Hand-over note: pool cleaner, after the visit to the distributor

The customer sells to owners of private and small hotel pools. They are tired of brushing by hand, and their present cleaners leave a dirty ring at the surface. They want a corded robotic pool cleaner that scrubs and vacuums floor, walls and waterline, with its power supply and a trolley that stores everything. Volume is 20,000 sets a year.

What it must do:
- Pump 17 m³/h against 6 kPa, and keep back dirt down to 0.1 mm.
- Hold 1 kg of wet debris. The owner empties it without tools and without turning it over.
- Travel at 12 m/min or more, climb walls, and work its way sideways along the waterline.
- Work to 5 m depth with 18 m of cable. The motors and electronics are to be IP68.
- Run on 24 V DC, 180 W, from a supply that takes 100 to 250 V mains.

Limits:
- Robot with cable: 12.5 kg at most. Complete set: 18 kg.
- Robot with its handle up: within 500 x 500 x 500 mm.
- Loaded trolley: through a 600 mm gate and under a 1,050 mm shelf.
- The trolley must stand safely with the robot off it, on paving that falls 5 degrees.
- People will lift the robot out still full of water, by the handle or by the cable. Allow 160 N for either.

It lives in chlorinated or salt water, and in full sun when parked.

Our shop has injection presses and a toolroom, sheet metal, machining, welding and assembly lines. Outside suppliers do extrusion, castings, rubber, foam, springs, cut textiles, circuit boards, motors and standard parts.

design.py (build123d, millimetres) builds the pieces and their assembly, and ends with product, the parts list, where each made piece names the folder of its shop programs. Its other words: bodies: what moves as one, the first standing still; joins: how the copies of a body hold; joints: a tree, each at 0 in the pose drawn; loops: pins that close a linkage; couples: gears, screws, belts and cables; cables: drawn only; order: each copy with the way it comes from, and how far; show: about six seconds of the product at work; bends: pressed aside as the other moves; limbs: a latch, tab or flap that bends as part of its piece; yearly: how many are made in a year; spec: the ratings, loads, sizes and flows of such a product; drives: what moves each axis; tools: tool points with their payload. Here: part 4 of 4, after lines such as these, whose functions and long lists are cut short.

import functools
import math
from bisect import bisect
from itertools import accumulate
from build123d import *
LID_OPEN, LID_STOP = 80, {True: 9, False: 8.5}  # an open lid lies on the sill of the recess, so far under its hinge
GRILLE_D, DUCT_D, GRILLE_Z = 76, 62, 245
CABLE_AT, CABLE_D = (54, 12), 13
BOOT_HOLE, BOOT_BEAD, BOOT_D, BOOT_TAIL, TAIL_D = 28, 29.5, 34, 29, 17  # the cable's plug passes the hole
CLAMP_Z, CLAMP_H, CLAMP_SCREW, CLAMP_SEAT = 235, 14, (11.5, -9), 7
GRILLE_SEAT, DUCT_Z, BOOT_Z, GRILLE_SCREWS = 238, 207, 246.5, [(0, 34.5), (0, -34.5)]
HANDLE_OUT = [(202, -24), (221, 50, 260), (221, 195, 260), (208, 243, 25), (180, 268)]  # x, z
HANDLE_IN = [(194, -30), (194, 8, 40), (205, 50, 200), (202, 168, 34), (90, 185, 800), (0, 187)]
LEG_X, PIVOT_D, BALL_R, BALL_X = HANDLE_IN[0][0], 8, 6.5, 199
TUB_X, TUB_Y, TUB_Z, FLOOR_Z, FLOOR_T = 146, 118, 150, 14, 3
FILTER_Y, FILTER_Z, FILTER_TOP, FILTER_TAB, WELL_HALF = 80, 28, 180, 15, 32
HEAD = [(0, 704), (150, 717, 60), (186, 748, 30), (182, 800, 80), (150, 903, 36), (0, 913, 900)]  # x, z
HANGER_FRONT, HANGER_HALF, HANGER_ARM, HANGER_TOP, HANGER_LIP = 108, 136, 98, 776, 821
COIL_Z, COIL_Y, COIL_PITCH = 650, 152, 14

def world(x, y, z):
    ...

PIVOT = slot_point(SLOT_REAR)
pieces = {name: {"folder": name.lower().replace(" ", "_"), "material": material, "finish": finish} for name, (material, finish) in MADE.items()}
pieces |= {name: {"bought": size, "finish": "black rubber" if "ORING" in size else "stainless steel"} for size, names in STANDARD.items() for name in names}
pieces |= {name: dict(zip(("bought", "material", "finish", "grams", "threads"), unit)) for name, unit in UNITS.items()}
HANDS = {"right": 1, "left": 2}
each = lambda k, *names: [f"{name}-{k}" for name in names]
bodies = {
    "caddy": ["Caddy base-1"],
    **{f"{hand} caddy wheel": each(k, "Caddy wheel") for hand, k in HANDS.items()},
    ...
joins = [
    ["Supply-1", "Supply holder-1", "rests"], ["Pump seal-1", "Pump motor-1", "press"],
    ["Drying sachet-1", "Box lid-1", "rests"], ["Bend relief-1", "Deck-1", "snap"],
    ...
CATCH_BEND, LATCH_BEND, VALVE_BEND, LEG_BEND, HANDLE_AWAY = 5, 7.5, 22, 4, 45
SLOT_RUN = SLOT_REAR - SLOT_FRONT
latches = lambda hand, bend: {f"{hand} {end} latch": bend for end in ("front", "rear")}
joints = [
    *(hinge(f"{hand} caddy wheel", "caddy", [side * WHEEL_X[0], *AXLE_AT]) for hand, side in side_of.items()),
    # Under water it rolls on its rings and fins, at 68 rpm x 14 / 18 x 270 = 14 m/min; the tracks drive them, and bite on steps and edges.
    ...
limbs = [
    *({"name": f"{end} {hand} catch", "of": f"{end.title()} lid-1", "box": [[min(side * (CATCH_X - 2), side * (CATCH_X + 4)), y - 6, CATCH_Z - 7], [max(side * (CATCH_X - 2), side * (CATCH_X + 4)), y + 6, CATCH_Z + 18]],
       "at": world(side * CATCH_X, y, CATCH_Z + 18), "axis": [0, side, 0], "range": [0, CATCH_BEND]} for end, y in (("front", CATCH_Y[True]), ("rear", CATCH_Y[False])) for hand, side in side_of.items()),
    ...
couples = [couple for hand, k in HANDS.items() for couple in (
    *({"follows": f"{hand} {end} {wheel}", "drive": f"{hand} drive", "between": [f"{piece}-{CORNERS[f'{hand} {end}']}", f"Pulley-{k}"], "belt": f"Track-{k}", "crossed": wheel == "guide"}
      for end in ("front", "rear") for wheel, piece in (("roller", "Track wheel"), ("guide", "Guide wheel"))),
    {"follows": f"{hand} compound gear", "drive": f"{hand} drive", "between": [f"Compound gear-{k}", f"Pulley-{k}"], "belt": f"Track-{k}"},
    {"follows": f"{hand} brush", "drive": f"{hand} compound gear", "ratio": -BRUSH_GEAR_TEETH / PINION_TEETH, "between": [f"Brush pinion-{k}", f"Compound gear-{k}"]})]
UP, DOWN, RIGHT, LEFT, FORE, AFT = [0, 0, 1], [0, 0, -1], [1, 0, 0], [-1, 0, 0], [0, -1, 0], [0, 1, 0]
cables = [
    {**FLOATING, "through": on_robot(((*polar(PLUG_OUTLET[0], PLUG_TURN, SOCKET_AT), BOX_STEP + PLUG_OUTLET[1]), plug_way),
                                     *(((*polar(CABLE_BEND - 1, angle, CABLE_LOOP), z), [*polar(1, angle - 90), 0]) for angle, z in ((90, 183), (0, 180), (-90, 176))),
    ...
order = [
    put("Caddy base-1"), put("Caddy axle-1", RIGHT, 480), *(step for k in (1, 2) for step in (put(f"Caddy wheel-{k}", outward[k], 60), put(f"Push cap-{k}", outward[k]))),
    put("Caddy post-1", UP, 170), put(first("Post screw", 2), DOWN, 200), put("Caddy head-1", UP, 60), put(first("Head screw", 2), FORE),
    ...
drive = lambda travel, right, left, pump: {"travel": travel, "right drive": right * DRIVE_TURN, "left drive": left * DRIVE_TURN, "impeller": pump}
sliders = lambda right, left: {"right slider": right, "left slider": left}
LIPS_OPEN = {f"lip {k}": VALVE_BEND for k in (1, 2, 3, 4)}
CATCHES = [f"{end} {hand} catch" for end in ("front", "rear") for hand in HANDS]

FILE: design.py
show = [
    {"move": drive(130, 130, 130, 1440) | LIPS_OPEN, "seconds": 1.2, "steady": True},
    {"move": drive(130, 260, 0, 2520), "seconds": 0.9, "steady": True},
    {"move": drive(0, 130, -130, 3960) | {"swivel": 180}, "seconds": 1.2, "steady": True},
    {"move": dict.fromkeys(LIPS_OPEN, 0) | latches("left", LATCH_BEND) | sliders(0, 0), "seconds": 0.2}, {"move": sliders(0, SLOT_RUN), "seconds": 0.5},
    {"move": latches("right", LATCH_BEND) | sliders(0, SLOT_RUN), "seconds": 0.2}, {"move": sliders(SLOT_RUN, SLOT_RUN), "seconds": 0.4}, {"move": sliders(0, 0), "seconds": 0.4},
    {"move": sliders(0, 0) | latches("left", 0) | latches("right", 0) | {"handle.turn": HANDLE_AWAY} | dict.fromkeys(CATCHES, CATCH_BEND), "seconds": 0.5},
    {"move": {"front lid": LID_OPEN, "rear lid": LID_OPEN}, "seconds": 0.8}, {"move": {"front cartridge": 60, "rear cartridge": 170}, "seconds": 0.9}]
product = {
    "name": "Pool cleaner on its caddy", "yearly": 20000,
    "pieces": pieces, "bodies": bodies, "joins": joins, "joints": joints, "limbs": limbs, "couples": couples, "cables": cables, "order": order,
    "bends": [["Friction washer-1", "Handle-1"], ["Friction washer-2", "Handle-1"], ["Friction washer-2", "left leg"]],
    "loops": [{"between": ["left leg", "left slider"], "at": world(-BALL_X, *PIVOT), "type": "ball"}],
    "drives": [*({"joint": f"{hand} drive", "by": each(k, "Gearmotor", "Gearmotor shaft"), "rated": 2, "peak": 3.2, "speed": 408, "brake": False} for hand, k in HANDS.items()),
               {"joint": "impeller", "by": ["Pump motor-1", "Pump shaft-1"], "rated": 0.25, "peak": 0.26, "speed": 16800, "brake": False}],
    "tools": [{"on": "Chassis-1", "at": world(0, 0, FILTER_Z), "payload_kg": 1}],  # wet debris in the cartridges
    "show": show,
    "spec": {"grams": 11000 + 3400 + 1800,
             "size": [2 * HANDLE_OUT[1][0] + 4, None, HEAD[-1][1]], "volts": 24, "watts": 180, "ip": 68,  # the motor unit's; the supply is IP54
             "loads": [{"on": "Handle-1", "newtons": 160, "way": UP, "at": world(0, PIVOT[0], PIVOT[1] + HANDLE_IN[-1][1])},  # the robot, lifted out with water in it
                       {"on": "Cable clamp-1", "newtons": 160, "way": UP, "at": world(CABLE_AT[0], CABLE_AT[1] + TAIL_D / 2, CLAMP_Z - CLAMP_H / 2)},  # or by its cable
                       {"on": "Hanger-1", "newtons": 25, "way": DOWN, "at": [HANGER_ARM + 10, COIL_Y, HANGER_TOP]}],
             "flows": [{"of": "water", "bar": 0.1, "in": world(55, -FILTER_Y, FLOOR_Z + 2), "out": world(0, DUCT_D / 2 - 6, GRILLE_SEAT - 4), "open": LIPS_OPEN}]}}
